**Background**

We supply outdoor mobility equipment to hire points at beaches, parks and ski areas. Visitors in manual wheelchairs get stuck as soon as the path ends. We need a battery-driven tracked base that carries the chair with its rider seated in it, over sand, snow and grass. The rider steers with a corded joystick. Joystick and charger are supplied separately and plug in.

**Goals**

- Carry 113 kg of rider and chair.
- Take chairs 432 to 660 mm wide over the wheels and hold them at four points.
- Drive at 4.5 km/h or more fully loaded, also up a 1:12 ramp.
- Climb 15% for short spells, in loose sand too, hold there without power, and turn on the spot.
- Cover 10 km on firm level ground, or 5 km in loose sand, on one charge.
- Let a helper push the base when it has no power.

**Constraints**

- 200 a year.
- 24 V supply, 500 W of rated drive power.
- Mass 41 kg at most. For transport, no single lift may exceed 25 kg or need tools first.
- Width at most 1,050 mm with the narrowest chair aboard and 1,300 mm with the widest. Length at most 1,400 mm while a chair is being loaded.
- The chair's wheels stand at most 125 mm above the ground.
- Ground clearance between the tracks at least 40 mm. Mean ground pressure at most 15 kPa.
- Whatever a loading chair rolls over bears 555 N under each wheel.
- Track guards bear a hand leaning with 200 N.
- Rain, splashes, salt, sand and frost.
- It must not drive while a brake is released for pushing (ISO 7176-14). Rider and helper can each stop it without relying on software.

---

## What a loaded base asks of each track

The pieces add up to an estimated 45.8 kg, so I size for 113 + 45.8 = 159 kg, or 1,560 N. Each track carries 780 N and each chair wheel 555 N.

The sprocket has 19 teeth at 30 mm pitch, a pitch radius of 91 mm. I assume a rolling resistance of 0.1 of the weight on firm ground and 0.2 in loose sand.

| Case | Torque at each sprocket |
|---|---|
| Firm, level | 1,560 × 0.1 × 0.091 / 2 = 7 N m |
| 1:12 ramp | 7 + 6 = 13 N m |
| Loose sand, level | 14 N m |
| 15% in loose sand | 14 + 10.5 = 25 N m |
| Turn on the spot | about 26 N m, to be tested |

## Where the tracks, motors and width go

| Choice | Alternative | Why it loses |
|---|---|---|
| Tracks outside the chair's wheels | Tracks between them | A 432 mm chair leaves about 380 mm between its tyres. Two track modules, 168 mm over their axle ends, leave 44 mm for a 170 mm battery |
| Hub motors inside the track loops | Gearmotors under the decks | Between 40 mm of clearance and the deck's underside at 101 mm there are 61 mm. The brake housing alone is 80 mm across |
| Two modules that slide on cross bars | Fixed, wider decks | With the same 99 mm between wheel and wall for every chair, the base would always be 1,172 mm wide, over the 1,050 mm limit |
| Three sections | One frame | Even at the 41 kg target it exceeds the 25 kg lift |

Each module slides 114 mm, as far as a wheel moves outward between the narrowest and widest chair. The tracks are 108 mm wide with 630 mm on the ground.

## Drive, brake and battery

Each 250 W brushless hub motor gives 1 N m at 2,700 rpm. Through 18:1 at 89% that is 16 N m at 150 rpm, with 33 N m at peak. The sand climb and the turn lie above the rating, so the controller eases off when a winding gets hot.

At peak the belt pull is 33 / 0.091 = 362 N. If one tooth on each of the two rings took its half, the 7.4 × 12 mm section would see 2 MPa of shear, and its root 181 N × 5.8 mm / 225 mm³ = 5 MPa of bending. Moist PA6 yields at about 40 MPa, so nylon rings serve. The shell runs on a 6003 and a 6816 bearing.

The axle has 10 mm flats on 12 mm. The spring brake holds 36 N m, which presses the flats' edges with about 410 MPa if two 6 mm plates share it. Aluminium 6061 yields at about 275 MPa, so torque plates of tempered steel, which yields at about 900 MPa, hold the axle. A hexagon key in its outer end winds the brake off.

At 1.1 N m per ampere, plus 1 A for the coils, firm ground takes 13.7 A and sand 26.5 A from the 33.5 Ah pack. At their limits both drivers and the coils take 61 A, below the 70 A fuse.

## Carrying the rider between the tracks

With 25 mm tyres, a wheel of the narrowest chair stands 184 mm inside its track. That gives 555 × 0.184 = 102 N m per side, 51 N m in each of two cross members. At the lock-pin hole the 15 × 25 mm slide bar sees 51,000 / 893 = 57 MPa. Steel bends a third as much as aluminium here. The tracks still camber by an estimated 0.4 degrees.

The bars enter the modules' sockets by 112 mm. A key beside each clamping screw stops the bar from pivoting on it.

Each deck spans 560 mm between its sockets. A flat 3 mm sheet would see 77.7 N m / 247 mm³ = 314 MPa and yield. The upright wall and the sloped inner lip carry it instead. With a wheel beside it, the lip and half the floor see at most 77.7 N m / 575 mm³ = 135 MPa, and 5052-H32 yields at about 193 MPa. With the wheel on the hinge, 110 mm behind the rear socket, they see 61.3 N m / 575 mm³ = 107 MPa.

## Rollers and belt tension

Four pairs of road rollers and one top pair hang on a 40 × 60 mm beam. With the track open, the beam drops out after four screws are undone from below.

The idler slides 19 mm in its slots. An 8 mm spanner turns two cranks that push both ends of its axle equally, and the outer nut clamps it.

## A ramp that stays up

The 432 mm ramps lie at 14 degrees. Under 555 N at mid-span a flat 3 mm floor would see 60 N m / 204 mm³ = 294 MPa. Flared sides and a channel underneath stiffen it. Where the channel ends, the ramp alone sees 37 N m / 526 mm³ = 70 MPa. It sees most 27 mm from its tip, where the sides taper: 14.1 N m / 172 mm³ = 82 MPa.

Disc springs press two friction linings with 2,080 N. At a friction coefficient of 0.25 they hold 8.4 N m, against about 1.8 N m of ramp weight.

## Pieces and how 200 a year are made

| Pieces | Material | Process and what it asks |
|---|---|---|
| Side plates, horns | 6061, 5 and 4 mm | Laser; horns bent at 10 mm radius |
| Decks, ramps, guards, tail arms, tray, lid | 5052-H32, 2 to 6 mm | Laser and brake; left and right mirrored |
| Torque plates | 42CrMo4, 6 mm | Laser, tapped, zinc flake |
| Slide bars | 42CrMo4 | Sawn, milled, drilled, zinc flake |
| Centre bars, blocks, beam, sockets | 6061 | Sawn from bar and tube; socket bores broached |
| Hinge lugs, knuckles | 6061 | Lengths of extruded section |
| Axles, spools, spacers | 6061, stainless 303 | Turned |
| Rollers, 4,000 a year | Acetal | Moulded with draft and even walls; bearing seats bored |
| Sprocket rings, idler discs | PA6 | Milled; no mould needed |
| Control box, cable clips | PA12 | Printed |

Tracks, motors, battery, drivers, anti-tip wheels and straps are bought. A belt of 65 links on stainless pins saves moulding 26,000 links a year.

## Leads, stops and sealing

Each motor's 9 mm lead leaves through the inner side plate, is held by a P-clip and a clip on the deck's lip, and plugs in at the rear. Between clip and plug, 232 mm of lead hang in a loop and follow the width setting.

The panel's and the joystick's stop switches each cut the control supply, which drops the contactor and closes the brakes. A release switch in each motor bars driving while its brake is wound off. The lid is open at its sides, so the electrical units are sealed themselves.

## Assembly and service

Rollers and beam come first, then the inner plate with its sockets, motor and idler, and then the outer plate. The track is wound on and closed with its last pin. Guard, tail arms, deck and ramp follow. The modules push on to the centre section's bars, and four ring pins lock them.

## Check against the brief

| Target | Verdict |
|---|---|
| Payload 113 kg | Met by calculation in decks (135 of 193 MPa) and slide bars (57 of about 750 MPa) |
| Chairs 432 to 660 mm, four tie-downs | Met for the rear wheels. Four tie-downs are fitted, two at the horns and two at the inner tail arms; their hold on a chair is to be tested. To be tested for casters: on the narrowest chair they may stand at most 38 mm further in, at the ramp's edge |
| 4.5 km/h, also at 1:12 | Met: 19 × 30 mm × 150 rpm = 5.1 km/h; 13 of 16 N m |
| 15% in sand, turn on the spot | To be tested: 25 and 26 of 33 N m, short spells only |
| Hold on 15% | Met: 10.5 of 36 N m |
| 10 km firm, 5 km sand | To be tested: 12.5 and 6.4 km calculated |
| Pushing without power | To be tested: both brakes wind off, but firm level ground still asks for 1,560 × 0.1 = 156 N plus the motors' drag, which their maker must state before release |
| 24 V, 500 W | Met: 24 V pack, 2 × 250 W |
| 41 kg | Missed: the model below still has about 45.8 kg, before the loading winch. Before release 4.8 kg and the winch's own mass must come off, unless the buyer allows a heavier base in sections below 25 kg. 4.8 kg is half of what the side plates, decks and slide bars weigh together, so lighter tracks and motors, now 12.2 kg, have to be found too |
| Lifts of 25 kg, no tools | Met: about 17.5, 17.5 and 11 kg, with the slide bars left on the centre section |
| Width 1,050 and 1,300 mm | Met: 944 and 1,172 mm |
| Length 1,400 mm | Met: about 1,250 mm, ramps down |
| Wheels 125 mm up | Met: 109.5 mm on the mats' studs |
| Clearance 40 mm | Met under the battery strap without a rider: 44.6 mm. Not shown with one: the 42 mm left rest on the estimated camber. The bars' bending and the sockets' play must be worked out, and the tray raised if they take more than 4.6 mm. To be tested under the motor leads' loops at the narrowest setting |
| Ground pressure 15 kPa | Met: 1,560 / (2 × 108 × 630) = 11.5 kPa |
| 555 N under each loading wheel | Met by calculation: 82 MPa in the ramps and 135 MPa in the decks, of 193 MPa |
| 200 N on a guard | Met: 93 MPa at its front arm's hole, about 100 MPa where the top meets its bend, of 193 MPa |
| Weather, salt, sand | To be tested, as are grip and drag on snow and grass |
| ISO 7176-14 interlock, independent stops | To be tested; the rider's stop switch must come with the joystick |

One weak spot can't stay. The ramp rises about 1:4, so a full load needs a push of 113 × 9.81 × sin 14° = 268 N, and a chair that gets away from the helper rolls back or tips over. Safe loading is missed until the base has a winch that draws the chair up, holds it and lets it down slowly. The model below doesn't have one: where it stands clear of the footrests, how its strap runs over the lid to the chair's frame and what carries its pull must be worked out before release. Whether a chair can still tip backwards at 14 degrees has to be tested.

I accept the other weak spots. Hinge friction falls to an estimated 4 N m after 1 mm of wear. Changing a roller means opening the track. Setting the width takes a hexagon key and an unladen base. The long sheet pieces need their edges brushed by hand.

design.py (build123d, millimetres) builds the pieces and their assembly, and ends with product, the parts list, where each made piece names the folder of its shop programs. Its other words: bodies: what moves as one, the first standing still; joins: how the copies of a body hold; joints: a tree, each at 0 in the pose drawn; loose: taken away before the rest moves; stops: copies that meet at the end of a range; couples: gears, screws, belts and cables; rolls: how it runs on the floor; cables: drawn only; order: each copy with the way it comes from, and how far; show: about six seconds of the product at work; along: threaded on before the wire is fixed; carries: the load of its use; yearly: how many are made in a year; spec: the ratings, loads, sizes and flows of such a product; drives: what moves each axis; tools: tool points with their payload. Part 1 of 3:

FILE: design.py
import functools
from math import acos, asin, atan2, ceil, cos, degrees, dist, hypot, radians, sin, sqrt, tan

from build123d import *

# Tracked carrier for a manual wheelchair. x runs from the nose to the ramps; the left module is at -y.

LEFT, RIGHT = -1, 1
SIDES = (LEFT, RIGHT)
CLEAR = {3: 3.4, 4: 4.5, 5: 5.5, 6: 6.6, 8: 9, 10: 11, 12: 13}  # ISO 273 clearance holes
TAP_PITCH = {3: 0.5, 4: 0.7, 5: 0.8, 6: 1, 8: 1.25, 10: 1.5, 12: 1.75}
CHAMFER, TUBE_R, UP = 0.5, 3, (Align.CENTER, Align.CENTER, Align.MIN)
EDGE_BREAK = 0.3  # brushed onto the blanks of sheet pieces over 300 long; the shorter ones are tumbled

# Link of the modular belt: z points out of the loop, and with the belt pulled tight the pins lie at x = +-PITCH / 2
PITCH, LINK_W, KNUCKLE_R, LINK_WALL = 30, 108, 5.8, 2.5
TREAD_L, TREAD_Z = 17.6, 9.5
WINDOW_L, WINDOW_W, WINDOW_Y = 12.5, 15.5, 30.5
VENT_D, VENT_Y = 9.5, 13
STUD_D, STUD_H, STUD_Y = 7, 1.4, 47
LEAD_KNUCKLES = [(-6.6, 6.6), (20.2, 41), (50.6, 54)]
TRAIL_KNUCKLES = [(7, 19.8), (41.4, 50.2)]
BARREL_R, ROOT_R = 10.5, 2.4  # the windows' walls are round about the pins, like a chain's rollers
GUIDE_Y, GUIDE_H, GUIDE_ROOT, GUIDE_TIP, GUIDE_LEAN = 22.6, 8, (16.6, 9), (8, 3.5), 0.3  # buttressed guide lugs between the rollers
PIN_D, PIN_BORE, PIN_PROUD = 4, 4.2, 0.6

# Track loop: links on the ground, round the sprocket, to the crest, down to the idler, round it, back to the ground
GROUND_LINKS, DRIVE_LINKS, REAR_LINKS, FRONT_LINKS, IDLER_LINKS, RISE_LINKS = 21, 9, 13, 12, 6, 4
REAR_SLOPE, FRONT_SLOPE = 1.4, 8.4
TRACK_Y, AXLE_X, AXLE_Z = 412, 770, 102
DRIVE_TEETH, IDLER_TEETH = 19, 12
SPROCKET_T, BACKLASH, TOOTH_H, TOOTH_TIP = 12, 1.6, 4.5, 5  # tooth form
GULLET_R = BARREL_R + BACKLASH / 2
SPROCKET_V = WINDOW_Y - SPROCKET_T / 2  # v is measured outward from the middle of a track


def pitch_radius(teeth):
    return PITCH / 2 / sin(radians(180 / teeth))


def toward(point, length, angle):
    return point[0] + length * cos(radians(angle)), point[1] + length * sin(radians(angle))


def heading(a, b):
    return degrees(atan2(b[1] - a[1], b[0] - a[0]))


DRIVE_R, IDLER_R = pitch_radius(DRIVE_TEETH), pitch_radius(IDLER_TEETH)
HEEL = (AXLE_X - GROUND_LINKS * PITCH, AXLE_Z - DRIVE_R)
DRIVE_TOP = toward((AXLE_X, AXLE_Z), DRIVE_R, DRIVE_LINKS * 360 / DRIVE_TEETH - 90)
CREST = toward(DRIVE_TOP, REAR_LINKS * PITCH, 180 - REAR_SLOPE)
IDLER_TOP = toward(CREST, FRONT_LINKS * PITCH, 180 + FRONT_SLOPE)
SPAN = dist(IDLER_TOP, HEEL)
IDLER_PHASE = 180 + heading(IDLER_TOP, HEEL) - degrees(acos((SPAN**2 + (2 * IDLER_R) ** 2 - (RISE_LINKS * PITCH) ** 2) / (4 * SPAN * IDLER_R)))
IDLER = toward(IDLER_TOP, -IDLER_R, IDLER_PHASE)
IDLER_FOOT = toward(IDLER, -IDLER_R, IDLER_PHASE)
PINS = [
    *(toward(HEEL, k * PITCH, 0) for k in range(GROUND_LINKS)),
    *(toward((AXLE_X, AXLE_Z), DRIVE_R, k * 360 / DRIVE_TEETH - 90) for k in range(DRIVE_LINKS)),
    *(toward(DRIVE_TOP, k * PITCH, 180 - REAR_SLOPE) for k in range(REAR_LINKS)),
    *(toward(CREST, k * PITCH, 180 + FRONT_SLOPE) for k in range(FRONT_LINKS)),
    *(toward(IDLER, IDLER_R, IDLER_PHASE + k * 360 / IDLER_TEETH) for k in range(IDLER_LINKS)),
    *(toward(IDLER_FOOT, k * PITCH, heading(IDLER_FOOT, HEEL)) for k in range(RISE_LINKS)),
]

# Hub motor with an M12 axle and 10 mm flats
MOTOR_D, MOTOR_V, MOTOR_FLANGE_D, MOTOR_FLANGE_T, MOTOR_RATIO = 124, 44, 146, 8, 18
AXLE_D, AXLE_FLATS, AXLE_BOSS_D, AXLE_ENDS, RELEASE_KEY = 12, 10, 30, (-84, 84), 4
BRAKE_D, BRAKE_CAP_D, BRAKE_CAP_V, GLAND_R, GLAND_D, GLAND_V = 80, 94, (45, 52), 37, 14, 57.5  # the fixed brake housing on its inner side
RING_SCREWS, RING_PCD, RING_BORE = 6, 136, MOTOR_D + 0.2
TIMING_AT = (77, 0)  # hole under each ring's first tooth, outside the motor's flanges

# Side plates and what they hold together
FRAME_V, PLATE_T = 60, 5
PLATE_V = FRAME_V + PLATE_T
PLATE_OUTLINE = [(9, 53, 38), (80, 53, 60), (120, 46, 60), (650, 46, 200), (820, 54, 44), (820, 152, 44), (700, 152, 100), (610, 136, 150), (125, 136, 60), (85, 125, 50), (9, 138, 38)]
# The idler stands in the middle of its slot with a new belt tight. The slot is worth 37 mm of belt, so a link comes out when half of it is used.
TENSION_TRAVEL, TENSION_PLAY = 19, 0.2
TENSION_AT, TENSION_D, TENSION_PIN_D, TENSION_PIN_OUT, TENSION_FLATS = (126, 118), 14, 9.9, 15, 8
CRANK_L, CRANK_T, CRANK_HUB_R, CRANK_END_R, CRANK_PIN_D, CRANK_PRESS = 18, 6, 11, 8, 6, 0.02
ARM_L, ARM_T, ARM_EYE_R, ARM_END_R = 97, 4, 11, 7
ARM_V = FRAME_V - ARM_T
CRANK_V, TENSION_SPAN = ARM_V - TENSION_PLAY - CRANK_T, dist(TENSION_AT, IDLER)
CRANK_ANGLE = heading(TENSION_AT, IDLER) - degrees(acos((TENSION_SPAN**2 + CRANK_L**2 - ARM_L**2) / (2 * TENSION_SPAN * CRANK_L)))
CRANK_PIN = toward(TENSION_AT, CRANK_L, CRANK_ANGLE)
BLOCK_XS, BLOCK_L, BLOCK_H, BLOCK_SCREW_Z, BLOCK_SCREW_PITCH = (181, 570), 30, 20, 115, 16
ROD_AT, ROD_D, ROD_CHAMFER, M6_THREAD = (666, 114), 10, 0.3, 16
TORQUE_T, LOCK_WASHER_T = 6, 3.4
TORQUE_OUTLINE = [(-72, 25, 8), (-60, -22, 20), (-28, -48, 8), (20, -16, 14), (54, 32, 8), (-18, 39, 20)]  # about the axle
GUARD_SCREWS, TAIL_SCREW, NOSE_SCREW = [(-58, 18), (-25, -34)], (36, 24), (-18, 28)  # about the axle
LEAD_D, LEAD_BEND, LEAD_ANGLE, LEAD_HOLE = 9, 29, 210, 18  # the motor lead leaves parallel to the axle, through both inner plates
LEAD_AT, GROMMET_HOLE, GROMMET_D, GROMMET_LIP, GROMMET_BARB = toward((0, 0), GLAND_R, LEAD_ANGLE), 14, 19, 2, 0.8

# Beam, rollers and idler
BEAM_X0, BEAM_X1, BEAM_W, BEAM_H, BEAM_WALL, BEAM_TOP = 125, 615, 40, 60, 2, 102
BEAM_SCREW_V, ACCESS_D = 9, 12
ROLLER_D, ROLLER_W, ROLLER_V, ROLLER_DISH_D, ROLLER_DISH = 76, 28, 24, 62, 3
ROLLER_WALL, ROLLER_RIBS, ROLLER_RIB_T, ROLLER_RIB_R, DRAFT = 3, 8, 2, 0.8, 0.6
ROLLER_CROWN, ROLLER_HUB_D, ROLLER_SHOULDER_D, ROLLER_EYE = 21, 29, 22, (16, 2)  # the crown lies on the links' solid lane, outside their windows
RACE_D, RACE_W, RACE_PRESS, ROLLER_SPACER_D, ROLLER_SPACER_L = 24, 6, 0.2, 15, 8  # two 6901-2RS in each roller; acetal swells 0.05 on this seat at most, and grows 0.09 in 40 K
RACE_VS = [BEAM_W / 2 + ROLLER_SPACER_L + k * (RACE_W + ROLLER_SPACER_L) for k in range(2)]
BEARING_BORE, BEARING_D, BEARING_W, SHOULDER_D = 12, 28, 8, 24  # the idler's 6001-2RS
ROAD_Z = round(HEEL[1] + KNUCKLE_R + ROLLER_D / 2, 1)
ROAD_WHEELS = [(145 + 5 * PITCH * k, ROAD_Z) for k in range(4)]
TOP_ROLLER = tuple(round(c, 1) for c in toward(CREST, ROLLER_D / 2 + KNUCKLE_R + 0.2, 270 + (FRONT_SLOPE - REAR_SLOPE) / 2))
POST_L, POST_H = 25, 68
JOURNAL_D, SPACER_BORE, SLEEVE_D = 11.99, 12.1, 16
ROLLER_AXLE_V, ROLLER_THREAD = RACE_VS[1] + RACE_W - 0.2, 13
SPOOL_FLANGE_D, SPOOL_FLANGE_T, SPOOL_WAIST_D, SPOOL_SPIGOT_D, DISC_SCREWS, DISC_PCD = 62, 8, 32, 36, 4, 50
SPOOL_V, DISC_BORE, SPOOL_PRESS = SPROCKET_V + SPROCKET_T, SPOOL_SPIGOT_D + 0.2, 0.02
IDLER_FLAT_V, IDLER_THREAD_V, IDLER_AXLE_V, IDLER_SPACER_D, IDLER_WASHER = 58, 64, 81, 32, (30, 2.5)
IDLER_RELIEF, CENTRE_HOLE, IDLER_NOSE_L, IDLER_SPACER_L = (7.8, 3), 3, 1, ARM_V - SPOOL_V
SLEEVE_L = 2 * (SPOOL_V - BEARING_W)

# Deck
SHEET_T, SHEET_R = 3, 4
DECK_Z, DECK_X0, DECK_X1, DECK_Y, WALL_Y, DECK_NOSE_R = 104, 2, 754, 170, 339, 80
WALL_X1 = 730
WALL_TOE = [(DECK_X1, 112, 2), (WALL_X1, 122, 10)]  # carries the wall on to the ramp's hinge
WALL_TOP = [(WALL_X1, 193, 22), (382, 196, 300), (DECK_X0, 157, 20)]  # the nose, between horn and track, goes round the horn's front stud
LIP_X0, LIP_L, LIP_ANGLE = 83, 28, 45
CLIP_X, CLIP_L, CLIP_SPAN, CLIP_H, CLIP_NOSE, CLIP_LEAD = 720, 28, (15, 43), 15, 5, (36, 7)  # the motor lead's clip, measured up the lip and off its face
CLIP_SLIT, CLIP_SCREW_AT, CLIP_SCREW_PITCH, CLIP_HOLE, CLIP_PILOT = (4, 6), 22, 14, 3.9, 2.8  # for two ST3.5 screws from below
HAND_SLOT_AT, HAND_SLOT_SIZE, DRAIN_AT, DRAIN_D = (26, 270), (24, 94), (76, 272), 9
STRAP_X, STRAP_SLOT_L, STRAP_SLOT_W, STRAP_SLOT_ZS, STRAP_HOLE_Z = 390, 40, 5, (170, 184), 159
DECK_SCREW_Y, LOCK_PIN_Y, LOCK_PIN_D, LOCK_HOLE = 320, 207, 6, 6.2
LOCK_RING_TURNS = {LEFT: (30, 10), RIGHT: (-160, -100)}
MAT_X, MAT_Y, MAT_T, MAT_PITCH, MAT_STUDS, MAT_STUD_D, MAT_STUD_H = 158, 172, 3, 19.5, (16, 7), 10, 2.5
CHOCK_AT, CHOCK_L, CHOCK_W, CHOCK_H, CHOCK_TOP, CHOCK_SCREW_PITCH, CHOCK_SINK = (562, 261), 146, 36, 10, 10, 116, 9
CHOCK_SECTION = [(-CHOCK_W / 2, 0), (CHOCK_W / 2, 0), (CHOCK_W / 2, 2), (CHOCK_TOP / 2, CHOCK_H), (-CHOCK_TOP / 2, CHOCK_H), (-CHOCK_W / 2, 2)]

# Front horn: its flanges are measured along and away from their bends
HORN_TOP, HORN_TOP_L, HORN_TILT, HORN_T, HORN_R = (-60.5, 191), 74, 7, 4, 10  # tempered sheet takes wide bends
HORN_FOOT, HORN_FOOT_L, HORN_FOOT_TILT, HORN_FOOT_W = (-30, 149), 88, -20, 10
HORN_FLANGE = [(HORN_TOP_L, 0), (86, 8, 6), (82, 35, 12), (38, 77, 20), (9, 37, 40), (0, 0)]
HORN_HOOK_SLOT, HORN_STRAP_SLOT = [(25, 23), (35, 46), (42, 46)], [(70, 8), (70, 33), (58, 41)]
HORN_STUDS = [(14, 145), (42, 134)]

# Track guard and tail arms, about the drive axle
TAIL_T, TAIL_R, TAIL_ANGLE, TAIL_BEND_X, TAIL_H = 4, 5, 45, 119, 78
BRACE_SCREWS = [(88, 17), (88, -17)]
BRACE_X0, BRACE_X1, BRACE_H, BRACE_T, BRACE_SLANT, CLINCH_HOLE = 76, 135, 56, 2, 22, 8.7
TAIL_PEAK, TAIL_SLOT = 84, (76, 74, 36, 6)
TIP_X, TIP_Z, TIP_D, TIP_RIM_D, TIP_W, TIP_SLEEVE_L = 1018, 95, 120, 90, 32, 40
GUARD_X0, GUARD_X1, GUARD_Z, GUARD_NOSE_X, GUARD_REACH, GUARD_W, GUARD_HOLES = -87, -45, 140, -196, 55, 42, (-178, -97)
GUARD_T, GUARD_R = 6, 9  # stout enough to lean on, with the wider bend that this takes

# Ramp and its hinge: x runs down the ramp from the hinge's axis
HINGE_X, HINGE_Z, RAMP_Y, HINGE_BORE = 768, 98, 245, 8.2
BARREL_D, LEAF_T, LEAF_L, LEAF_HOLE, LUG_W, KNUCKLE_W, KNUCKLE_SCREW_PITCH = 22, 5, 38, 29, 25, 90, 70
LUG_LEAF_Z = DECK_Z - HINGE_Z
FRICTION_T, M8_WASHER_T, HINGE_BOLT_L = 2, 1.6, 170
SPRING_PAIRS, SPRINGS_H = 5, 11
FRICTION_V = KNUCKLE_W / 2 + FRICTION_T
LUG_V = FRICTION_V + LUG_W / 2
LUG_FLOAT, LUG_BUSH_D, LUG_BUSH_PLAY, LUG_BUSH_BORE, LUG_BUSH_FLANGE = 2, 10, 0.2, 6.4, (18, 1.5)  # the inner lug slides along the bolt under a bush, and so follows the linings' wear
LUG_BUSH_L = LEAF_T + LUG_BUSH_PLAY
BACKING_W, BACKING_T, BACKING_END = 25, 10, 10  # bar under the deck that takes the lugs' screws
BACKING_AT = (HINGE_X - LEAF_HOLE, RAMP_Y, DECK_Z - SHEET_T - BACKING_T)
CLAMP_W, CLAMP_T, CLAMP_REACH = 12, 1.6, 17  # P-clip that grips the motor lead under that bar
RAMP_X0, RAMP_L, RAMP_W, RAMP_SIDE_X, RAMP_SIDE_H, RAMP_SIDE_R, RAMP_SIDE_ANGLE = 16, 432, 136, 44, 18, 10, 45
TAPE_X0, TAPE_X1, TAPE_W, TAPE_T = 20, 426, 128, 1
RAMP_FLOOR = BARREL_D / 2 - TAPE_T  # the tape lies level with the barrel's top, so that a wheel meets no step
RAMP_UNDER = RAMP_FLOOR - SHEET_T
RAMP_DOWN = degrees(asin(HINGE_Z / hypot(RAMP_L, RAMP_UNDER)) + atan2(RAMP_UNDER, RAMP_L))
RAMP_FOLD = RAMP_DOWN + 180 - heading((0, 0), (RAMP_X0, RAMP_FLOOR)) - degrees(asin((LUG_LEAF_Z + LEAF_T) / hypot(RAMP_X0, RAMP_FLOOR)))
RIB_W, RIB_X1, RIB_KNEE, RIB_DEPTHS, RIB_T = 104, 350, 120, (38, 14), 2  # channel under the ramp
KNUCKLE_LEAF_Z = RAMP_UNDER - RIB_T - LEAF_T
RIB_WINDOW, RIB_STUDS = (70, 300, 64), [(325, -25), (325, 25)]

# Cross members
BAR_XS, BAR_Z, BAR_H, SLIDE_W = (97.5, 657.5), 86, 25, 15
BAR_TOP = BAR_Z + BAR_H / 2
CENTRE_BAR_XS, CENTRE_BAR_L = [x + (SLIDE_W + BAR_H) / 2 for x in BAR_XS], 342
SLIDE_Y0, SLIDE_Y1, WIDTH_SCREW_Y, WIDTH_IN, WIDTH_OUT = 27, 308, 128, 24, 90
SLIDE_SLOT_W, GROOVE_W, GROOVE_DEPTH, SLIDE_NOSE, SLIDE_CHAMFER = 8.2, 14, 3, 2, 1
KEY_L, KEY_W, KEY_H, KEY_SEAT, KEYWAY_W, KEYWAY_DEPTH = 32, 10, 8, 5, 10.05, 3.3  # DIN 6885 D key and its keyways
KEY_Y = (CENTRE_BAR_L - KEY_L) / 2
KEY_SINK, KEY_THREAD = 3.2, 8  # for the key's M3 screw
SOCKET_W, SOCKET_H, SOCKET_WALL, SOCKET_Y0, SOCKET_PLAY = 20, 30, 2.5, 196, 0.4
BORE_W, BORE_H, BORE_R = SLIDE_W + 0.5, BAR_H + 0.15, 0.5  # close in the height, which carries the rider; the width takes up the pitch of the two bars
SOCKET_Y1 = TRACK_Y - FRAME_V - 0.5
PLUG_Y0 = SLIDE_Y1 + 0.5  # room past the slide bar's end
PLUG_PIN_Y, PLUG_PIN_D, PLUG_Z = 334, 4, (BORE_H - BAR_H) / 2  # pinned block in the tube's outer end
SOCKET_SCREWS, SOCKET_FLANGE = [(-18, -1), (18, -1), (18, 10)], (54, 44)

# Centre section
TRAY_T, TRAY_R = 2, 2
TRAY_W, TRAY_Z, TRAY_X0, TRAY_X1, TRAY_ENDS, TRAY_LIP_Z, TRAY_SCREW_Y = 204, 46, 131, 626, (106, 690), 84, 86
FLOOR_Z, SHELF_Z = TRAY_Z + TRAY_T, BAR_TOP + TRAY_T
LID_W, LID_Z, LID_X0, LID_X1, LID_NOSE_L, LID_NOSE_ANGLE, LID_LEG_ANGLE, LID_NOTCH_W = 202, 144, 126, 653, 19, 30, 52, 166
KNOB_X, KNOB_Y = 638, 29
PANEL_X, PANEL_W, PANEL_Z, PANEL_PITCH, PANEL_HOLE, PANEL_SCREW_Y, PANEL_TOP_L, PANEL_FOOT_L = 654, 160, 122, 32, 20, 44, 24, 30
PANEL_FLATS = 18.5  # flats on each bush keep it from turning
BATTERY_X, BATTERY = 137, (285, 170, 88)
LID_PATCH = (25, 100)
PAD, PAD_T, PAD_XS = (50, 150, 5), 4, (BATTERY_X + 35, BATTERY_X + BATTERY[0] - 35)
BELT_X, WEBBING_W, WEBBING_T = 242, 25, 1.4
DRIVER_AT, DRIVER, DRIVER_STUDS = (542, 78), (96, 32, 60), 112
FUSE_AT, FUSE, FUSE_STUDS, FUSE_BOOT_Y = (459, 42), (30, 76, 32), 92, 24  # room for a MIDI link (ISO 8820-5, 41 long, M5 holes at 30) and two 10 mm2 lugs
TAP_AT, TAP, TAP_STUDS, TAP_BOOT_Y = (433, 60), (14, 34, 34), 48, 9  # for a mini blade fuse (ISO 8820-3)
RELAY_AT, RELAY, RELAY_STUDS, BOOT_H = (452, -52), (32, 34, 30), 48, 6
BOX_X, BOX, BOX_WALL, BOX_STUDS = 548, (104, 76, 40), 2.5, 120
BOARD, BOARD_HOLES, BOARD_Z = (84, 62, 1.6), (76, 54), 8.5
COVER_SCREWS, PILLAR_D, GASKET_T, GASKET_GAP = (96, 68), 6, 4, 2.6  # the pillars stop the squeeze at a third
PORTS = {"supply": (-1, 0, 14), "contactor": (-1, 0, -14), "pack": (-1, 0, 0), "joystick": (1, 0, 10), "charger": (1, 0, -12),
         "left drive": (0, -1, -12), "left brake": (0, -1, 14), "right drive": (0, 1, -12), "right brake": (0, 1, 14)}  # edge of the board, place along it
PORT_W, PORT_Z, SEAL_LIP, SEAL_SQUEEZE = 7, BOX[2] - 7, 1, 0.4
HEADER_IN, HEADER_H = 5, 9.8  # upright JST XH headers with their plugs
PORT_SEALS = {"Twin seal": ["supply"], "Wide seal": ["joystick"], "Port seal": [name for name in PORTS if name not in ("supply", "joystick")]}
SEAL_BORES = {"Twin seal": (2.2, (-1.2, 1.2)), "Wide seal": (4, (0,)), "Port seal": (3, (0,))}


def outline(*corners):
    """A closed sketch through corners (x, y) or (x, y, radius)."""
    with BuildSketch() as sketch:
        with BuildLine():
            Polyline([c[:2] for c in corners], close=True)
        make_face()
        for x, y, radius in (c for c in corners if len(c) > 2):
            fillet(sketch.vertices().sort_by_distance((x, y, 0))[0], radius)
    face = sketch.face()
    return face if face.normal_at().Z > 0 else -face


def bend(sheet, start, end, angle, t, r):
    """The bend on the edge start-end of a sheet that lies t thick on that plane, and the plane of the flange to its left. A positive angle folds up."""
    a, b = sheet.from_local_coords(start), sheet.from_local_coords(end)
    axis = Axis(a + sheet.z_dir * (t + r if angle > 0 else -r), (b - a) * angle)
    edge = Face(Wire.make_polygon([a, b, b + sheet.z_dir * t, a + sheet.z_dir * t]))
    turned = [Vertex(p).rotate(axis, abs(angle)).center() for p in (a, a + sheet.z_dir)]
    return Solid.revolve(edge, abs(angle), axis), Plane(turned[0], x_dir=b - a, z_dir=turned[1] - turned[0])


def brushed(sheet, t, size):
    """A piece of sheet t thick with its outline and cut-outs broken by that size on both faces. Round holes stay square, for screws and clinch studs."""
    if not size:
        return sheet
    owners, burrs = {}, []
    for face in sheet.faces():
        for edge in face.edges():
            owners.setdefault(edge, []).append(face)
    for edge, faces in owners.items():
        start, across = edge @ 0, abs(edge.length - t) < 0.001
        a, b = (face.normal_at(start) for face in (faces[0], faces[-1]))
        if abs(a.dot(b)) < 0.01 and not (across or edge.is_closed):
            corner = start + (a + b) * size / 2
            burrs.append(Solid.sweep(Face(Wire.make_polygon([corner, corner - a * 2 * size, corner - b * 2 * size])), Wire([edge])))
    with BuildPart() as part:
        add(sheet)
        add(burrs, mode=Mode.SUBTRACT)
    return part.part


def turned(*corners):
    """A solid of revolution about z through corners (radius, z) or (radius, z, fillet)."""
    with BuildPart() as part:
        with BuildSketch(Plane.XZ):
            add(outline(*corners))
        revolve(axis=Axis.Z)
    return part.part


def bores(d, depth, mouths, way):
    """Holes of diameter d from each mouth along that way."""
    return [Solid.make_cylinder(d / 2, depth, Plane(mouth, z_dir=way)) for mouth in mouths]


def drilled(d, depth):
    """Depth to the drill's shoulder for a blind thread of that depth."""
    return depth + 3 * TAP_PITCH[d]


def tapped(d, depth, mouths, way):
    """Blind tapped holes: the thread, and the tap drill's hole beyond it."""
    core = (d - TAP_PITCH[d]) / 2
    hole = turned((0, 0), (d / 2, 0), (d / 2, depth), (core, depth), (core, drilled(d, depth)), (0, drilled(d, depth) + 0.6 * core))
    return [hole.moved(Plane(mouth, z_dir=way).location) for mouth in mouths]


# ---------------------------------------------------------------- track and wheels


def both_edges(spans):
    return sorted({*spans, *((-b, -a) for a, b in spans)})


def track_link():
    """One link with its pin: the leading knuckles grip the pin, the trailing ones turn on the next link's. Where the rollers run, the knuckles have floors."""
    reach, mouth = PITCH / 2 + KNUCKLE_R - LINK_WALL, WINDOW_L / 2
    with BuildPart() as link:
        for way, row in ((1, LEAD_KNUCKLES), (-1, TRAIL_KNUCKLES)):
            for y0, y1 in both_edges(row):
                with BuildSketch(Plane.XZ.offset(-y1)):
                    with Locations((way * PITCH / 4, 0)):
                        SlotCenterToCenter(PITCH / 2, 2 * KNUCKLE_R)
                extrude(amount=y1 - y0)
                if y1 - y0 > 3 * LINK_WALL:
                    with Locations((way * reach / 2, (y0 + y1) / 2, LINK_WALL if abs(y0 + y1) / 2 > ROLLER_V else 0)):
                        Box(reach, y1 - y0 - 2 * LINK_WALL, 2 * KNUCKLE_R, mode=Mode.SUBTRACT)
        with BuildSketch(Plane.XY.offset(-KNUCKLE_R)):
            Rectangle(TREAD_L, LINK_W)
        extrude(amount=KNUCKLE_R + TREAD_Z)
        with BuildSketch(Plane.XY.offset(-KNUCKLE_R)):
            Rectangle(TREAD_L - 2 * LINK_WALL, 2 * (VENT_Y - LINK_WALL) - VENT_D)
        extrude(amount=KNUCKLE_R + TREAD_Z - LINK_WALL, mode=Mode.SUBTRACT)
        for s in SIDES:
            for z, face, (length, thick) in ((-KNUCKLE_R, GUIDE_Y, GUIDE_ROOT), (-KNUCKLE_R - GUIDE_H, GUIDE_Y - GUIDE_LEAN, GUIDE_TIP)):
                with BuildSketch(Plane((0, s * (face - thick / 2), z))):
                    Rectangle(length, thick)
            loft(ruled=True)
        with BuildSketch(Plane.XZ, mode=Mode.PRIVATE) as window:
            with BuildLine():
                for s in SIDES:
                    waist = (s * (PITCH / 2 - BARREL_R), 0)
                    Polyline((0, TREAD_Z), (s * mouth, TREAD_Z), waist)
                    RadiusArc(waist, (s * mouth, -KNUCKLE_R), -s * BARREL_R)
                    Polyline((s * mouth, -KNUCKLE_R), (s * TREAD_L / 2, -KNUCKLE_R), (s * TREAD_L / 2, -2 * KNUCKLE_R), (0, -2 * KNUCKLE_R))
            make_face()
            fillet([v for v in window.vertices() if dist((abs(v.X), v.Y), (mouth, -KNUCKLE_R)) < 0.01], ROOT_R)
        for s in SIDES:
            extrude(Pos(0, s * WINDOW_Y) * window.sketch, amount=WINDOW_W / 2, both=True, mode=Mode.SUBTRACT)
        with GridLocations(0, 2 * VENT_Y, 1, 2):
            Hole(VENT_D / 2)
        with BuildSketch(Plane.XY.offset(TREAD_Z)):
            with GridLocations(0, STUD_Y, 1, 3):
                Circle(STUD_D / 2)
        extrude(amount=STUD_H)
        add(bores(PIN_BORE, LINK_W, [((PIN_BORE - PIN_D - PITCH) / 2, -LINK_W / 2, 0)], (0, 1, 0)), mode=Mode.SUBTRACT)  # the next pin bears on the bore's far side
        add(bores(PIN_D, LINK_W + 2 * PIN_PROUD, [(PITCH / 2, -LINK_W / 2 - PIN_PROUD, 0)], (0, 1, 0)))
    return link.solid()


def make_track():
    """The closed belt, pulled tight and standing still: a link from each pin to the next."""
    link = track_link()
    return Part([Pos((a[0] + b[0]) / 2, 0, (a[1] + b[1]) / 2) * Rot(0, 180 - heading(a, b), 0) * link for a, b in zip(PINS, PINS[1:] + PINS[:1])])


def toothed(teeth):
    """The outline of a track wheel: a flat on which each link sits, and on it a tooth whose hollow flanks fit the window's round walls. The first is on +x."""
    chord = sqrt(pitch_radius(teeth) ** 2 - (PITCH / 2) ** 2)
    seat, waist, foot = chord - KNUCKLE_R, PITCH / 2 - GULLET_R, PITCH / 2 - sqrt(GULLET_R**2 - KNUCKLE_R**2)
    with BuildSketch() as sketch:
        with BuildLine():
            for k in range(teeth):
                for s in SIDES:
                    corner, root, flank, tip, middle = (Vector(x, s * y).rotate(Axis.Z, k * 360 / teeth) for x, y in
                                                        ((seat, seat * tan(radians(180 / teeth))), (seat, foot), (chord, waist), (chord + TOOTH_H, TOOTH_TIP / 2), (chord + TOOTH_H, 0)))
                    Line(corner, root)
                    RadiusArc(root, flank, -s * GULLET_R)
                    Polyline(flank, tip, middle)
        make_face()
        fillet([v for v in sketch.vertices() if abs(hypot(v.X, v.Y) - hypot(seat, foot)) < 0.01], ROOT_R)
    return sketch.sketch


def track_wheel(teeth, bore, pcd, screws):
    with BuildPart() as wheel:
        extrude(toothed(teeth), amount=SPROCKET_T, dir=(0, 0, 1))
        Hole(bore / 2)
        with PolarLocations(pcd / 2, screws):
            Hole(CLEAR[5] / 2)
    return wheel.part


def make_sprocket_ring():
    """The two rings of a motor are screwed on with a 5 mm pin through both timing holes, which puts their teeth in line."""
    with BuildPart() as wheel:
        add(track_wheel(DRIVE_TEETH, RING_BORE, RING_PCD, RING_SCREWS))
        with Locations(TIMING_AT):
            Hole(CLEAR[5] / 2)
    return wheel.part


def make_idler_disc():
    return track_wheel(IDLER_TEETH, DISC_BORE, DISC_PCD, DISC_SCREWS)


def make_idler_spool():
    flange, seat, bore = SPROCKET_V - SPOOL_FLANGE_T, SPOOL_V - BEARING_W, (BEARING_D - SPOOL_PRESS) / 2
    half = [(SPOOL_WAIST_D / 2, flange), (SPOOL_FLANGE_D / 2, flange), (SPOOL_FLANGE_D / 2, SPROCKET_V), (SPOOL_SPIGOT_D / 2, SPROCKET_V),
            (SPOOL_SPIGOT_D / 2, SPOOL_V - CHAMFER), (SPOOL_SPIGOT_D / 2 - CHAMFER, SPOOL_V), (bore + CHAMFER, SPOOL_V),
            (bore, SPOOL_V - CHAMFER), (bore, seat), (SHOULDER_D / 2, seat)]  # seats for 6001 bearings
    with BuildPart() as spool:
        add(turned(*half, *((r, -z) for r, z in reversed(half))))
        with PolarLocations(DISC_PCD / 2, DISC_SCREWS):
            Hole(5 / 2)
    return spool.part


def cut_flats(across, start):
    """What two flats take off both ends of a shaft along z, from that far outward."""
    return [Pos(0, side * (across / 2 + 5), end * (start + 20)) * Box(20, 10, 40, mode=Mode.PRIVATE) for side in SIDES for end in SIDES]


def make_idler_axle():
    """It floats in its bearings, and its flats slide in the plates' slots: the outer nut alone clamps or frees both ends."""
    neck, thread_start = IDLER_RELIEF[0] / 2, IDLER_THREAD_V + IDLER_RELIEF[1]
    half = [(JOURNAL_D / 2, IDLER_THREAD_V - CHAMFER), (JOURNAL_D / 2 - CHAMFER, IDLER_THREAD_V),
            (neck, IDLER_THREAD_V), (neck, thread_start), (5, thread_start), (5, IDLER_AXLE_V - 1), (4, IDLER_AXLE_V),
            (CENTRE_HOLE / 2, IDLER_AXLE_V), (0, IDLER_AXLE_V - CENTRE_HOLE / 2)]  # M10 ends
    with BuildPart() as axle:
        add(turned(*half, *((r, -z) for r, z in reversed(half))))
        add(cut_flats(AXLE_FLATS, IDLER_FLAT_V), mode=Mode.SUBTRACT)
    return axle.part


def make_idler_sleeve():
    """It carries the nut's clamp from one inner ring to the other."""
    return ring(SPACER_BORE, SLEEVE_D, SLEEVE_L)


def make_idler_spacer():
    with BuildPart() as spacer:
        Cylinder(SLEEVE_D / 2, IDLER_NOSE_L, align=UP)  # the nose bears on the inner ring only
        with Locations((0, 0, IDLER_NOSE_L)):
            Cylinder(IDLER_SPACER_D / 2, IDLER_SPACER_L - IDLER_NOSE_L, align=UP)
        Hole(SPACER_BORE / 2)
    return spacer.part


def make_tension_bar():
    """An 8 mm spanner on its outer end turns both cranks, whose arms push the idler's axle along square to the track."""
    pin, inner, outer = TENSION_PIN_D / 2, -PLATE_V, PLATE_V + TENSION_PIN_OUT
    with BuildPart() as bar:
        add(turned((0, inner), (pin - CHAMFER, inner), (pin, inner + CHAMFER), (pin, -CRANK_V), (TENSION_D / 2, -CRANK_V), (TENSION_D / 2, CRANK_V),
                   (pin, CRANK_V), (pin, outer - 1), (pin - 1, outer), (0, outer)))
        add(cut_flats(TENSION_FLATS, CRANK_V), mode=Mode.SUBTRACT)
    return bar.part


def lever(length, hub_r, end_r):
    """A round hub at the origin and a smaller round end on +x, joined by their tangents."""
    lean = degrees(acos((hub_r - end_r) / length))
    with BuildSketch() as sketch:
        with BuildLine():
            for s in SIDES:
                Line(toward((0, 0), hub_r, s * lean), toward((length, 0), end_r, s * lean))
            CenterArc((0, 0), hub_r, lean, 360 - 2 * lean)
            CenterArc((length, 0), end_r, -lean, 2 * lean)
        make_face()
    return sketch.sketch


def make_tension_crank():
    with BuildPart() as crank:
        with BuildSketch():
            add(lever(CRANK_L, CRANK_HUB_R, CRANK_END_R))
            add(double_d(TENSION_PIN_D, TENSION_FLATS), mode=Mode.SUBTRACT)
        extrude(amount=CRANK_T)
        with Locations((CRANK_L, 0)):
            Hole((CRANK_PIN_D - CRANK_PRESS) / 2)
    return crank.part


def make_tension_arm():
    with BuildPart() as arm:
        with BuildSketch():
            add(lever(ARM_L, ARM_EYE_R, ARM_END_R))
            Circle((BEARING_BORE + TENSION_PLAY) / 2, mode=Mode.SUBTRACT)
            with Locations((ARM_L, 0)):
                Circle((CRANK_PIN_D + TENSION_PLAY) / 2, mode=Mode.SUBTRACT)
        extrude(amount=ARM_T)
    return arm.part


def roller_body(stock):
    """z runs from the ribbed face, which the links' lugs guide, to the dished outer face. stock: what the mould leaves in the two bearing seats."""
    rim, dish, hub, slope = ROLLER_D / 2, ROLLER_DISH_D / 2, ROLLER_HUB_D / 2, tan(radians(DRAFT))
    foot, middle, face, lean = ROLLER_DISH, ROLLER_W / 2, ROLLER_W - ROLLER_DISH, ROLLER_CROWN * slope
    web, seat, floor, (eye_d, eye_w) = face - ROLLER_WALL, (RACE_D - RACE_PRESS) / 2 - stock, ROLLER_SPACER_L / 2 + stock, ROLLER_EYE
    mouth = [(seat + RACE_W * slope, face - middle)] if stock else [(seat + CHAMFER, face - middle), (seat, face - middle - CHAMFER)]
    bore = [*mouth, (seat, floor), (ROLLER_SHOULDER_D / 2, floor), (ROLLER_SHOULDER_D / 2 - lean, eye_w / 2, 0.5), (eye_d / 2, eye_w / 2)]  # the eye centres the spacer for the axle
    with BuildPart() as roller:
        add(turned((hub, foot), (hub + lean, web, 1), (dish - ROLLER_WALL / 2, web, 2), (dish + ROLLER_WALL / 2, face, 1), (rim - ROLLER_WALL - 2 * lean, face, 1),
                   (rim - ROLLER_WALL, 0), (rim - lean, 0, 1), (rim, ROLLER_CROWN), (rim - (ROLLER_W - ROLLER_CROWN) * slope, ROLLER_W, 1), (dish, ROLLER_W), (dish - ROLLER_DISH, face, 2),
                   *((c[0], middle + c[1], *c[2:]) for c in bore), *((c[0], middle - c[1], *c[2:]) for c in reversed(bore))))
        with BuildSketch(Plane.XY.offset(face)):
            with PolarLocations((hub + rim - ROLLER_WALL) / 2, ROLLER_RIBS):
                Rectangle(rim - hub - 1, ROLLER_RIB_T + lean)
        extrude(amount=foot - face, taper=DRAFT)
        fillet(roller.edges(Select.NEW).filter_by(lambda root: root.center().Z > foot + 1), ROLLER_RIB_R)
    return roller.part


def make_roller():
    """Moulded, then bored for the two 6901 bearings that are pressed in."""
    return roller_body(0)


def make_roller_axle():
    with BuildPart() as axle:
        Cylinder(JOURNAL_D / 2, 2 * ROLLER_AXLE_V)
        chamfer(axle.edges().filter_by(GeomType.CIRCLE), CHAMFER)
        for s in SIDES:
            add(tapped(5, ROLLER_THREAD, [(0, 0, s * ROLLER_AXLE_V)], (0, 0, -s)), mode=Mode.SUBTRACT)
    return axle.part


def make_roller_spacer():
    return ring(SPACER_BORE, ROLLER_SPACER_D, ROLLER_SPACER_L)


# ---------------------------------------------------------------- track frame


def by_axle(*points):
    return [(AXLE_X + x, AXLE_Z + z) for x, z in points]


def double_d(d, flats, travel=0):
    """A hole, or a slot of that travel, that keeps a shaft with two flats from turning."""
    with BuildSketch() as sketch:
        if travel:
            SlotCenterToCenter(travel, d + 0.2)
        else:
            Circle(d / 2 + 0.1)
        Rectangle(travel + 2 * d, flats + 0.2, mode=Mode.INTERSECT)
    return sketch.sketch


BLOCK_SCREWS = [(x + s * BLOCK_SCREW_PITCH / 2, BLOCK_SCREW_Z) for x in BLOCK_XS for s in SIDES]
SOCKET_BOLTS = [(x + dx, BAR_Z + dz) for x in BAR_XS for dx, dz in SOCKET_SCREWS]
TORQUE_SCREWS = [*GUARD_SCREWS, TAIL_SCREW, NOSE_SCREW]


def make_side_plate(edge_break=EDGE_BREAK):
    with BuildPart() as plate:
        with BuildSketch(Plane.XZ):
            add(outline(*PLATE_OUTLINE))
            with Locations(tuple(round(c, 1) for c in IDLER)):
                add(double_d(BEARING_BORE, AXLE_FLATS, TENSION_TRAVEL), mode=Mode.SUBTRACT)
            with Locations([(x, BAR_Z) for x in BAR_XS]):
                RectangleRounded(SOCKET_W + SOCKET_PLAY, SOCKET_H + SOCKET_PLAY, TUBE_R, mode=Mode.SUBTRACT)
            with Locations(SOCKET_BOLTS):
                Circle(CLEAR[5] / 2, mode=Mode.SUBTRACT)
            with Locations([*BLOCK_SCREWS, ROD_AT, *by_axle(*TORQUE_SCREWS)]):
                Circle(CLEAR[6] / 2, mode=Mode.SUBTRACT)
            with Locations(TENSION_AT):
                Circle((TENSION_PIN_D + 0.3) / 2, mode=Mode.SUBTRACT)
            with Locations((AXLE_X, AXLE_Z)):
                Circle(AXLE_D / 2 + 0.2, mode=Mode.SUBTRACT)
            with Locations(by_axle(LEAD_AT)):
                Circle(GROMMET_HOLE / 2, mode=Mode.SUBTRACT)
        extrude(amount=PLATE_T / 2, both=True)
    return brushed(plate.part, PLATE_T, edge_break)


def make_torque_plate():
    with BuildPart() as plate:
        with BuildSketch(Plane.XZ):
            add(outline(*TORQUE_OUTLINE))
            add(double_d(AXLE_D, AXLE_FLATS), rotation=LEAD_ANGLE, mode=Mode.SUBTRACT)
            with Locations(LEAD_AT):
                Circle(LEAD_HOLE / 2, mode=Mode.SUBTRACT)
            with Locations(TORQUE_SCREWS):
                Circle(6 / 2, mode=Mode.SUBTRACT)
        extrude(amount=TORQUE_T / 2, both=True)
    return plate.part


BEAM_SCREWS = [(x, s * BEAM_SCREW_V) for x in (*BLOCK_XS, TOP_ROLLER[0]) for s in SIDES]


def make_beam():
    """With the track opened, it drops out with all ten rollers once the four screws of the cross blocks are undone from below."""
    with BuildPart() as beam:
        with BuildSketch(Plane.YZ.offset(BEAM_X0)):
            with Locations((0, -BEAM_H / 2)):
                RectangleRounded(BEAM_W, BEAM_H, TUBE_R)
                RectangleRounded(BEAM_W - 2 * BEAM_WALL, BEAM_H - 2 * BEAM_WALL, TUBE_R - BEAM_WALL, mode=Mode.SUBTRACT)
        extrude(amount=BEAM_X1 - BEAM_X0)
        add(bores(BEARING_BORE, BEAM_W, [(x, -BEAM_W / 2, z - BEAM_TOP) for x, z in ROAD_WHEELS], (0, 1, 0)), mode=Mode.SUBTRACT)
        add(bores(CLEAR[6], BEAM_WALL, [(x, v, 0) for x, v in BEAM_SCREWS], (0, 0, -1)), mode=Mode.SUBTRACT)
        add(bores(ACCESS_D, BEAM_WALL, [(x, v, -BEAM_H) for x, v in BEAM_SCREWS], (0, 0, 1)), mode=Mode.SUBTRACT)
    return beam.part


def make_cross_block():
    with BuildPart() as block:
        Box(BLOCK_L, 2 * FRAME_V, BLOCK_H, align=UP)
        with GridLocations(0, 2 * BEAM_SCREW_V, 1, 2):
            Hole(6 / 2)
        for end in SIDES:
            add(tapped(6, M6_THREAD, [(s * BLOCK_SCREW_PITCH / 2, end * FRAME_V, BLOCK_SCREW_Z - BEAM_TOP) for s in SIDES], (0, -end, 0)), mode=Mode.SUBTRACT)
    return block.part


def make_roller_post():
    with BuildPart() as post:
        Box(POST_L, BEAM_W, POST_H, align=UP)
        add(tapped(6, M6_THREAD, [(0, s * BEAM_SCREW_V, 0) for s in SIDES], (0, 0, 1)), mode=Mode.SUBTRACT)
        add(bores(BEARING_BORE, BEAM_W, [(0, -BEAM_W / 2, TOP_ROLLER[1] - BEAM_TOP)], (0, 1, 0)), mode=Mode.SUBTRACT)
    return post.part


def make_frame_rod():
    with BuildPart() as rod:
        Cylinder(ROD_D / 2, 2 * FRAME_V)
        chamfer(rod.edges().filter_by(GeomType.CIRCLE), ROD_CHAMFER)
        for s in SIDES:
            add(tapped(6, M6_THREAD, [(0, 0, s * FRAME_V)], (0, 0, -s)), mode=Mode.SUBTRACT)
    return rod.part


def make_socket_tube():
    """Its bore is sized with a broach and hard anodised, and the slide bar bears in it with its flats."""
    with BuildPart() as tube:
        with BuildSketch(Plane.XZ):
            RectangleRounded(SOCKET_W, SOCKET_H, TUBE_R)
            RectangleRounded(BORE_W, BORE_H, BORE_R, mode=Mode.SUBTRACT)
        extrude(amount=SOCKET_Y0 - SOCKET_Y1)
        for d, y in ((LOCK_HOLE, LOCK_PIN_Y), (CLEAR[6], DECK_SCREW_Y)):
            with Locations((0, y - SOCKET_Y0)):
                Hole(d / 2)
        add(bores(PLUG_PIN_D, SOCKET_W, [(-SOCKET_W / 2, PLUG_PIN_Y - SOCKET_Y0, PLUG_Z)], (1, 0, 0)), mode=Mode.SUBTRACT)
    return tube.part


def make_socket_plug():
    """Pinned against the tube's upper wall, so that the deck's screw clamps solid metal. It stops the slide bar just past its place, and the lock pin's nose draws the holes in line."""
    with BuildPart() as plug:
        with BuildSketch(Plane.XZ):
            RectangleRounded(SLIDE_W, BAR_H, 2 * BORE_R)
        extrude(amount=PLUG_Y0 - SOCKET_Y1)
        with Locations((0, DECK_SCREW_Y - PLUG_Y0)):
            Hole(6 / 2)
        add(bores(PLUG_PIN_D, SLIDE_W, [(-SLIDE_W / 2, PLUG_PIN_Y - PLUG_Y0, 0)], (1, 0, 0)), mode=Mode.SUBTRACT)
    return plug.part


def make_socket_flange():
    with BuildPart() as flange:
        with BuildSketch(Plane.XZ):
            RectangleRounded(*SOCKET_FLANGE, 5)
            RectangleRounded(SOCKET_W + 0.2, SOCKET_H + 0.2, TUBE_R, mode=Mode.SUBTRACT)
            with Locations(SOCKET_SCREWS):
                Circle(CLEAR[5] / 2, mode=Mode.SUBTRACT)
        extrude(amount=PLATE_T / 2, both=True)
    return flange.part


# ---------------------------------------------------------------- sheet metal of a module, drawn for the right side

CHOCK_SCREWS = [(CHOCK_AT[0], CHOCK_AT[1] + s * CHOCK_SCREW_PITCH / 2) for s in SIDES]
LUG_SCREWS = [(HINGE_X - LEAF_HOLE, RAMP_Y + s * LUG_V) for s in SIDES]
LUG_PITCH = 2 * LUG_V
CLIP_SCREWS = [(s * CLIP_SCREW_PITCH / 2, CLIP_SCREW_AT) for s in SIDES]
DECK_PLANE = Plane((0, -WALL_Y, DECK_Z - SHEET_T))


def mirrored(shape):
    with BuildPart() as other:
        add(mirror(shape, about=Plane.XZ, mode=Mode.PRIVATE))
    return other.part

@functools.cache
def make_right_deck(edge_break=EDGE_BREAK):
    """y is 0 on the wall's inner face."""
    edge, root = WALL_Y - SHEET_R, DECK_Z + SHEET_R
    with BuildPart() as deck:
        with BuildSketch(DECK_PLANE):
            add(outline((DECK_X0, DECK_Y, DECK_NOSE_R), (DECK_X1, DECK_Y), (DECK_X1, edge), (DECK_X0, edge)))
            with Locations(HAND_SLOT_AT):
                RectangleRounded(*HAND_SLOT_SIZE, 8, mode=Mode.SUBTRACT)
            for d, places in ((DRAIN_D, [DRAIN_AT]), (CLEAR[6], [*LUG_SCREWS, *((x, y) for x in BAR_XS for y in (LOCK_PIN_Y, DECK_SCREW_Y))]), (CLEAR[4], CHOCK_SCREWS)):
                with Locations(places):
                    Circle(d / 2, mode=Mode.SUBTRACT)
        extrude(amount=SHEET_T)
        add(bend(DECK_PLANE, (DECK_X0, edge), (DECK_X1, edge), 90, SHEET_T, SHEET_R)[0])
        with BuildSketch(Plane.XZ):
            add(outline((DECK_X0, root), (DECK_X1, root), *WALL_TOE, *WALL_TOP))
            with Locations([(STRAP_X, z) for z in STRAP_SLOT_ZS]):
                SlotOverall(STRAP_SLOT_L, STRAP_SLOT_W, mode=Mode.SUBTRACT)
            with Locations([(STRAP_X + s * (STRAP_SLOT_L - STRAP_SLOT_W) / 2, STRAP_HOLE_Z) for s in SIDES]):
                Circle(STRAP_SLOT_W / 2, mode=Mode.SUBTRACT)
            with Locations(HORN_STUDS):
                Circle(6 / 2, mode=Mode.SUBTRACT)  # for M6 self-clinching studs
        extrude(amount=-SHEET_T)
        corner, lip = bend(DECK_PLANE, (DECK_X1, DECK_Y), (LIP_X0, DECK_Y), LIP_ANGLE, SHEET_T, SHEET_R)
        add(corner)
        with BuildSketch(lip):
            add(outline((0, 0), (DECK_X1 - LIP_X0, 0), (DECK_X1 - LIP_X0, LIP_L, LIP_L - 2), (0, LIP_L, 18)))
            with Locations([(DECK_X1 - CLIP_X + x, y) for x, y in CLIP_SCREWS]):
                Circle(CLIP_HOLE / 2, mode=Mode.SUBTRACT)
        extrude(amount=SHEET_T)
    return brushed(deck.part, SHEET_T, edge_break)


def make_left_deck(edge_break=EDGE_BREAK):
    return mirrored(make_right_deck(edge_break))


HORN_TOP_END, HORN_FOOT_END = toward(HORN_TOP, HORN_TOP_L, HORN_TILT), toward(HORN_FOOT, HORN_FOOT_L, HORN_FOOT_TILT)


def slot_along(points, width):
    with BuildSketch() as sketch:
        with BuildLine():
            FilletPolyline(points, radius=0.55 * width)
            offset(amount=width / 2)
        make_face()
    return sketch.sketch


@functools.cache
def make_right_horn():
    """y is 0 on the face that lies on the deck's wall."""
    with BuildPart() as horn:
        with BuildSketch(Plane.XZ):
            add(outline(HORN_FOOT, HORN_FOOT_END, (58, 138, 8), (15, 166, 26), HORN_TOP_END, HORN_TOP, (-59, 176, 20)))
            with Locations(HORN_STUDS):
                Circle(CLEAR[6] / 2, mode=Mode.SUBTRACT)
        extrude(amount=HORN_T)
        corner, top = bend(Plane.XZ, HORN_TOP, HORN_TOP_END, 90, HORN_T, HORN_R)
        add(corner)
        with BuildSketch(top):
            add(outline(*HORN_FLANGE))
            add([slot_along(HORN_HOOK_SLOT, 11), slot_along(HORN_STRAP_SLOT, STRAP_SLOT_W)], mode=Mode.SUBTRACT)
        extrude(amount=HORN_T)
        corner, foot = bend(Plane.XZ, HORN_FOOT_END, HORN_FOOT, 90, HORN_T, HORN_R)
        add(corner)
        with BuildSketch(foot):
            add(outline((0, 0), (HORN_FOOT_L, 0), (HORN_FOOT_L, HORN_FOOT_W, 6), (0, HORN_FOOT_W, 3)))
        extrude(amount=HORN_T)
    return horn.part


def make_left_horn():
    return mirrored(make_right_horn())


@functools.cache
def make_right_guard():
    """y is 0 on its outer face."""
    root, width, length = GUARD_Z - GUARD_T - GUARD_R, GUARD_X1 - GUARD_X0, GUARD_X1 - GUARD_NOSE_X
    with BuildPart() as guard:
        with BuildSketch(Plane.XZ):
            add(outline((GUARD_X0, root), (GUARD_X0, -4, 50), (-32, -47, 20), (-10, -47, 4), (-10, -30, 4), (-26, -14, 6), (-26, 34, 6), (GUARD_X1, 46, 8), (GUARD_X1, root)))
            with Locations(GUARD_SCREWS):
                Circle(CLEAR[6] / 2, mode=Mode.SUBTRACT)
        extrude(amount=GUARD_T)
        corner, top = bend(Plane.XZ, (GUARD_X0, root), (GUARD_X1, root), 90, GUARD_T, GUARD_R)
        add(corner)
        with BuildSketch(top):
            near, nose = GUARD_REACH - GUARD_W, width - length
            add(outline((0, 0), (width, 0), (width, GUARD_REACH, 20), (nose, GUARD_REACH, GUARD_W / 2 - 1), (nose, near, GUARD_W / 2 - 1), (0, near, near - 1)))
            with Locations([(x - GUARD_X0, GUARD_REACH - GUARD_W / 2) for x in GUARD_HOLES]):
                Circle(CLEAR[6] / 2, mode=Mode.SUBTRACT)
        extrude(amount=GUARD_T)
    return guard.part


def make_left_guard():
    return mirrored(make_right_guard())


def tail_arm(cheek, screws, step, slot=None):
    """A cheek on the side plate that steps over to the middle of the track and carries the anti-tip wheel. It lies from y = 0 to -TAIL_T."""
    way, top = (1 if step > 0 else -1), TAIL_H / 2
    slant = (abs(step) - (2 * TAIL_R + TAIL_T) * (1 - cos(radians(TAIL_ANGLE)))) / sin(radians(TAIL_ANGLE))
    with BuildPart() as arm:
        with BuildSketch(Plane.XZ):
            add(outline((TAIL_BEND_X, -top), (TAIL_BEND_X, top), *cheek))
            Circle(CLEAR[12] / 2, mode=Mode.SUBTRACT)
            with Locations([*screws, *BRACE_SCREWS]):
                Circle(CLEAR[6] / 2, mode=Mode.SUBTRACT)
            if slot:
                with Locations(slot[:2]):
                    SlotOverall(*slot[2:], mode=Mode.SUBTRACT)
        extrude(amount=TAIL_T)
        corner, leg = bend(Plane.XZ, (TAIL_BEND_X, top), (TAIL_BEND_X, -top), way * TAIL_ANGLE, TAIL_T, TAIL_R)
        add(corner)
        with BuildSketch(leg):
            Rectangle(TAIL_H, slant, align=Align.MIN)
        extrude(amount=TAIL_T)
        corner, end = bend(leg, (0, slant), (TAIL_H, slant), -way * TAIL_ANGLE, TAIL_T, TAIL_R)
        add(corner)
        with BuildSketch(end):
            axle = TIP_X - AXLE_X - end.origin.X
            add(outline((0, 0), (TAIL_H, 0), (TAIL_H - 4, axle + 18, 28), (4, axle + 18, 38)))
            with Locations((top + AXLE_Z - TIP_Z, axle)):
                Circle(10.5 / 2, mode=Mode.SUBTRACT)
        extrude(amount=TAIL_T)
    return arm.part


@functools.cache
def make_right_outer_tail():
    return tail_arm([(-23, TAIL_H / 2, 4), (-23, -12, 6), (4, -TAIL_H / 2, 10)], [TAIL_SCREW], PLATE_V)


def make_left_outer_tail():
    return mirrored(make_right_outer_tail())


@functools.cache
def make_right_inner_tail():
    cheek = [(TAIL_BEND_X - 14, TAIL_H / 2, 4), (TAIL_BEND_X - 18, TAIL_PEAK, 10), (48, TAIL_PEAK, 12), (6, 42, 20), (-32, 36, 8), (-17, -12, 10), (4, -TAIL_H / 2, 10)]
    return tail_arm(cheek, [TAIL_SCREW, NOSE_SCREW], -PLATE_V, TAIL_SLOT)


def make_left_inner_tail():
    return mirrored(make_right_inner_tail())


def make_tail_brace():
    """It ties the two tail arms together at their bends, and goes round the track 25 mm or more from its tread."""
    web, top = Plane.YZ.offset(BRACE_X1), BRACE_H / 2
    half = PLATE_V - 2 * BRACE_T - BRACE_SLANT * cos(radians(TAIL_ANGLE))
    with BuildPart() as brace:
        with BuildSketch(web):
            Rectangle(2 * half, BRACE_H)
        extrude(amount=BRACE_T)
        corner, slant = bend(web, (half, top), (half, -top), -TAIL_ANGLE, BRACE_T, BRACE_T)
        add(corner)
        with BuildSketch(slant):
            Rectangle(BRACE_H, BRACE_SLANT, align=Align.MIN)
        extrude(amount=BRACE_T)
        corner, leg = bend(slant, (0, BRACE_SLANT), (BRACE_H, BRACE_SLANT), TAIL_ANGLE - 90, BRACE_T, BRACE_T)
        add(corner)
        with BuildSketch(leg):
            length = leg.origin.X - BRACE_X0
            add(outline((0, 0), (BRACE_H, 0), (BRACE_H, length, 6), (0, length, 6)))
            with Locations([(top - z, leg.origin.X - x) for x, z in BRACE_SCREWS]):
                Circle(CLINCH_HOLE / 2, mode=Mode.SUBTRACT)  # for M6 self-clinching nuts
        extrude(amount=BRACE_T)
        split(bisect_by=Plane.XZ, keep=Keep.BOTTOM)
        mirror(about=Plane.XZ)
    return brace.part


def make_mat():
    columns, rows = MAT_STUDS
    with BuildPart() as mat:
        with BuildSketch():
            RectangleRounded(columns * MAT_PITCH, rows * MAT_PITCH, 2)
        extrude(amount=MAT_T)
        with BuildSketch(Plane.XY.offset(MAT_T)):
            with GridLocations(MAT_PITCH, MAT_PITCH, columns, rows):
                Circle(MAT_STUD_D / 2)
        extrude(amount=MAT_STUD_H, taper=10)
    return mat.part


def make_chock():
    with BuildPart() as chock:
        with BuildSketch(Plane.XZ):
            add(outline(*CHOCK_SECTION))
        extrude(amount=CHOCK_L / 2, both=True)
        with Locations([(0, s * CHOCK_SCREW_PITCH / 2, CHOCK_H) for s in SIDES]):
            CounterSinkHole(CLEAR[4] / 2, CHOCK_SINK / 2, counter_sink_angle=90)
    return chock.part


def make_cable_clip():
    """y runs up the deck's lip, and z off its face. The nose covers the lip's edge, and the arched channel holds the lead beyond it. Two screws draw the slit shut on the lead."""
    (foot, tip), (lead_y, lead_z), edge = CLIP_SPAN, CLIP_LEAD, LIP_L + 0.3
    with BuildPart() as clip:
        with BuildSketch(Plane.YZ):
            add(outline((foot, 0), (edge, 0), (edge, -CLIP_NOSE, 1), (tip, -CLIP_NOSE, 3), (tip, CLIP_H, 7), (foot, CLIP_H, 4)))
        extrude(amount=CLIP_L / 2, both=True)
        with BuildSketch(Plane.XZ):
            add(outline((-CLIP_L / 2, -CLIP_NOSE), (CLIP_L / 2, -CLIP_NOSE), (CLIP_L / 2, CLIP_H, 5), (-CLIP_L / 2, CLIP_H, 5)))
        extrude(amount=tip, both=True, mode=Mode.INTERSECT)
        with Locations((0, 0, CLIP_SLIT[0])):
            Box(CLIP_L, lead_y, CLIP_SLIT[1] - CLIP_SLIT[0], align=(Align.CENTER, Align.MIN, Align.MIN), mode=Mode.SUBTRACT)
        with Locations(Plane((0, lead_y, lead_z - LEAD_BEND), z_dir=(0, 1, 0), x_dir=(0, 0, -1))):
            Torus(LEAD_BEND, LEAD_D / 2, mode=Mode.SUBTRACT)
        for d, depth in ((CLIP_HOLE, CLIP_SLIT[1]), (CLIP_PILOT, CLIP_H)):
            add(bores(d, depth, [(x, y, 0) for x, y in CLIP_SCREWS], (0, 0, 1)), mode=Mode.SUBTRACT)
    return clip.part


def hinge_section(leaf_z):
    """A barrel with a leaf toward -x, whose underside lies that far above the axis."""
    with BuildSketch() as section:
        Circle(BARREL_D / 2)
        with Locations((0, leaf_z)):
            Rectangle(LEAF_L, LEAF_T, align=(Align.MAX, Align.MIN))
    return section.face()


def hinge_leaf(leaf_z, width, d, holes):
    with BuildPart() as leaf:
        with BuildSketch(Plane.XZ):
            add(hinge_section(leaf_z))
            Circle(HINGE_BORE / 2, mode=Mode.SUBTRACT)
        extrude(amount=width / 2, both=True)
        with Locations([(-LEAF_HOLE, y) for y in holes]):
            Hole(CLEAR[d] / 2)
    return leaf.part


def make_hinge_lug():
    return hinge_leaf(LUG_LEAF_Z, LUG_W, 6, [0])


def make_floating_lug():
    with BuildPart() as lug:
        add(hinge_leaf(LUG_LEAF_Z, LUG_W, 6, [0]))
        with BuildSketch(Plane.XY.offset(LUG_LEAF_Z)):
            with Locations((-LEAF_HOLE, 0)):
                SlotCenterToCenter(2 * LUG_FLOAT, LUG_BUSH_D + LUG_BUSH_PLAY, rotation=90)
        extrude(amount=LEAF_T, mode=Mode.SUBTRACT)
    return lug.part


def make_lug_bush():
    """Its screw clamps it to the deck, and its flange keeps the floating lug down without gripping it."""
    with BuildPart() as bush:
        Cylinder(LUG_BUSH_D / 2, LUG_BUSH_L, align=UP)
        with Locations((0, 0, LUG_BUSH_L)):
            Cylinder(LUG_BUSH_FLANGE[0] / 2, LUG_BUSH_FLANGE[1], align=UP)
        Hole(LUG_BUSH_BORE / 2)
    return bush.part


def make_ramp_knuckle():
    return hinge_leaf(KNUCKLE_LEAF_Z, KNUCKLE_W, 5, [s * KNUCKLE_SCREW_PITCH / 2 for s in SIDES])
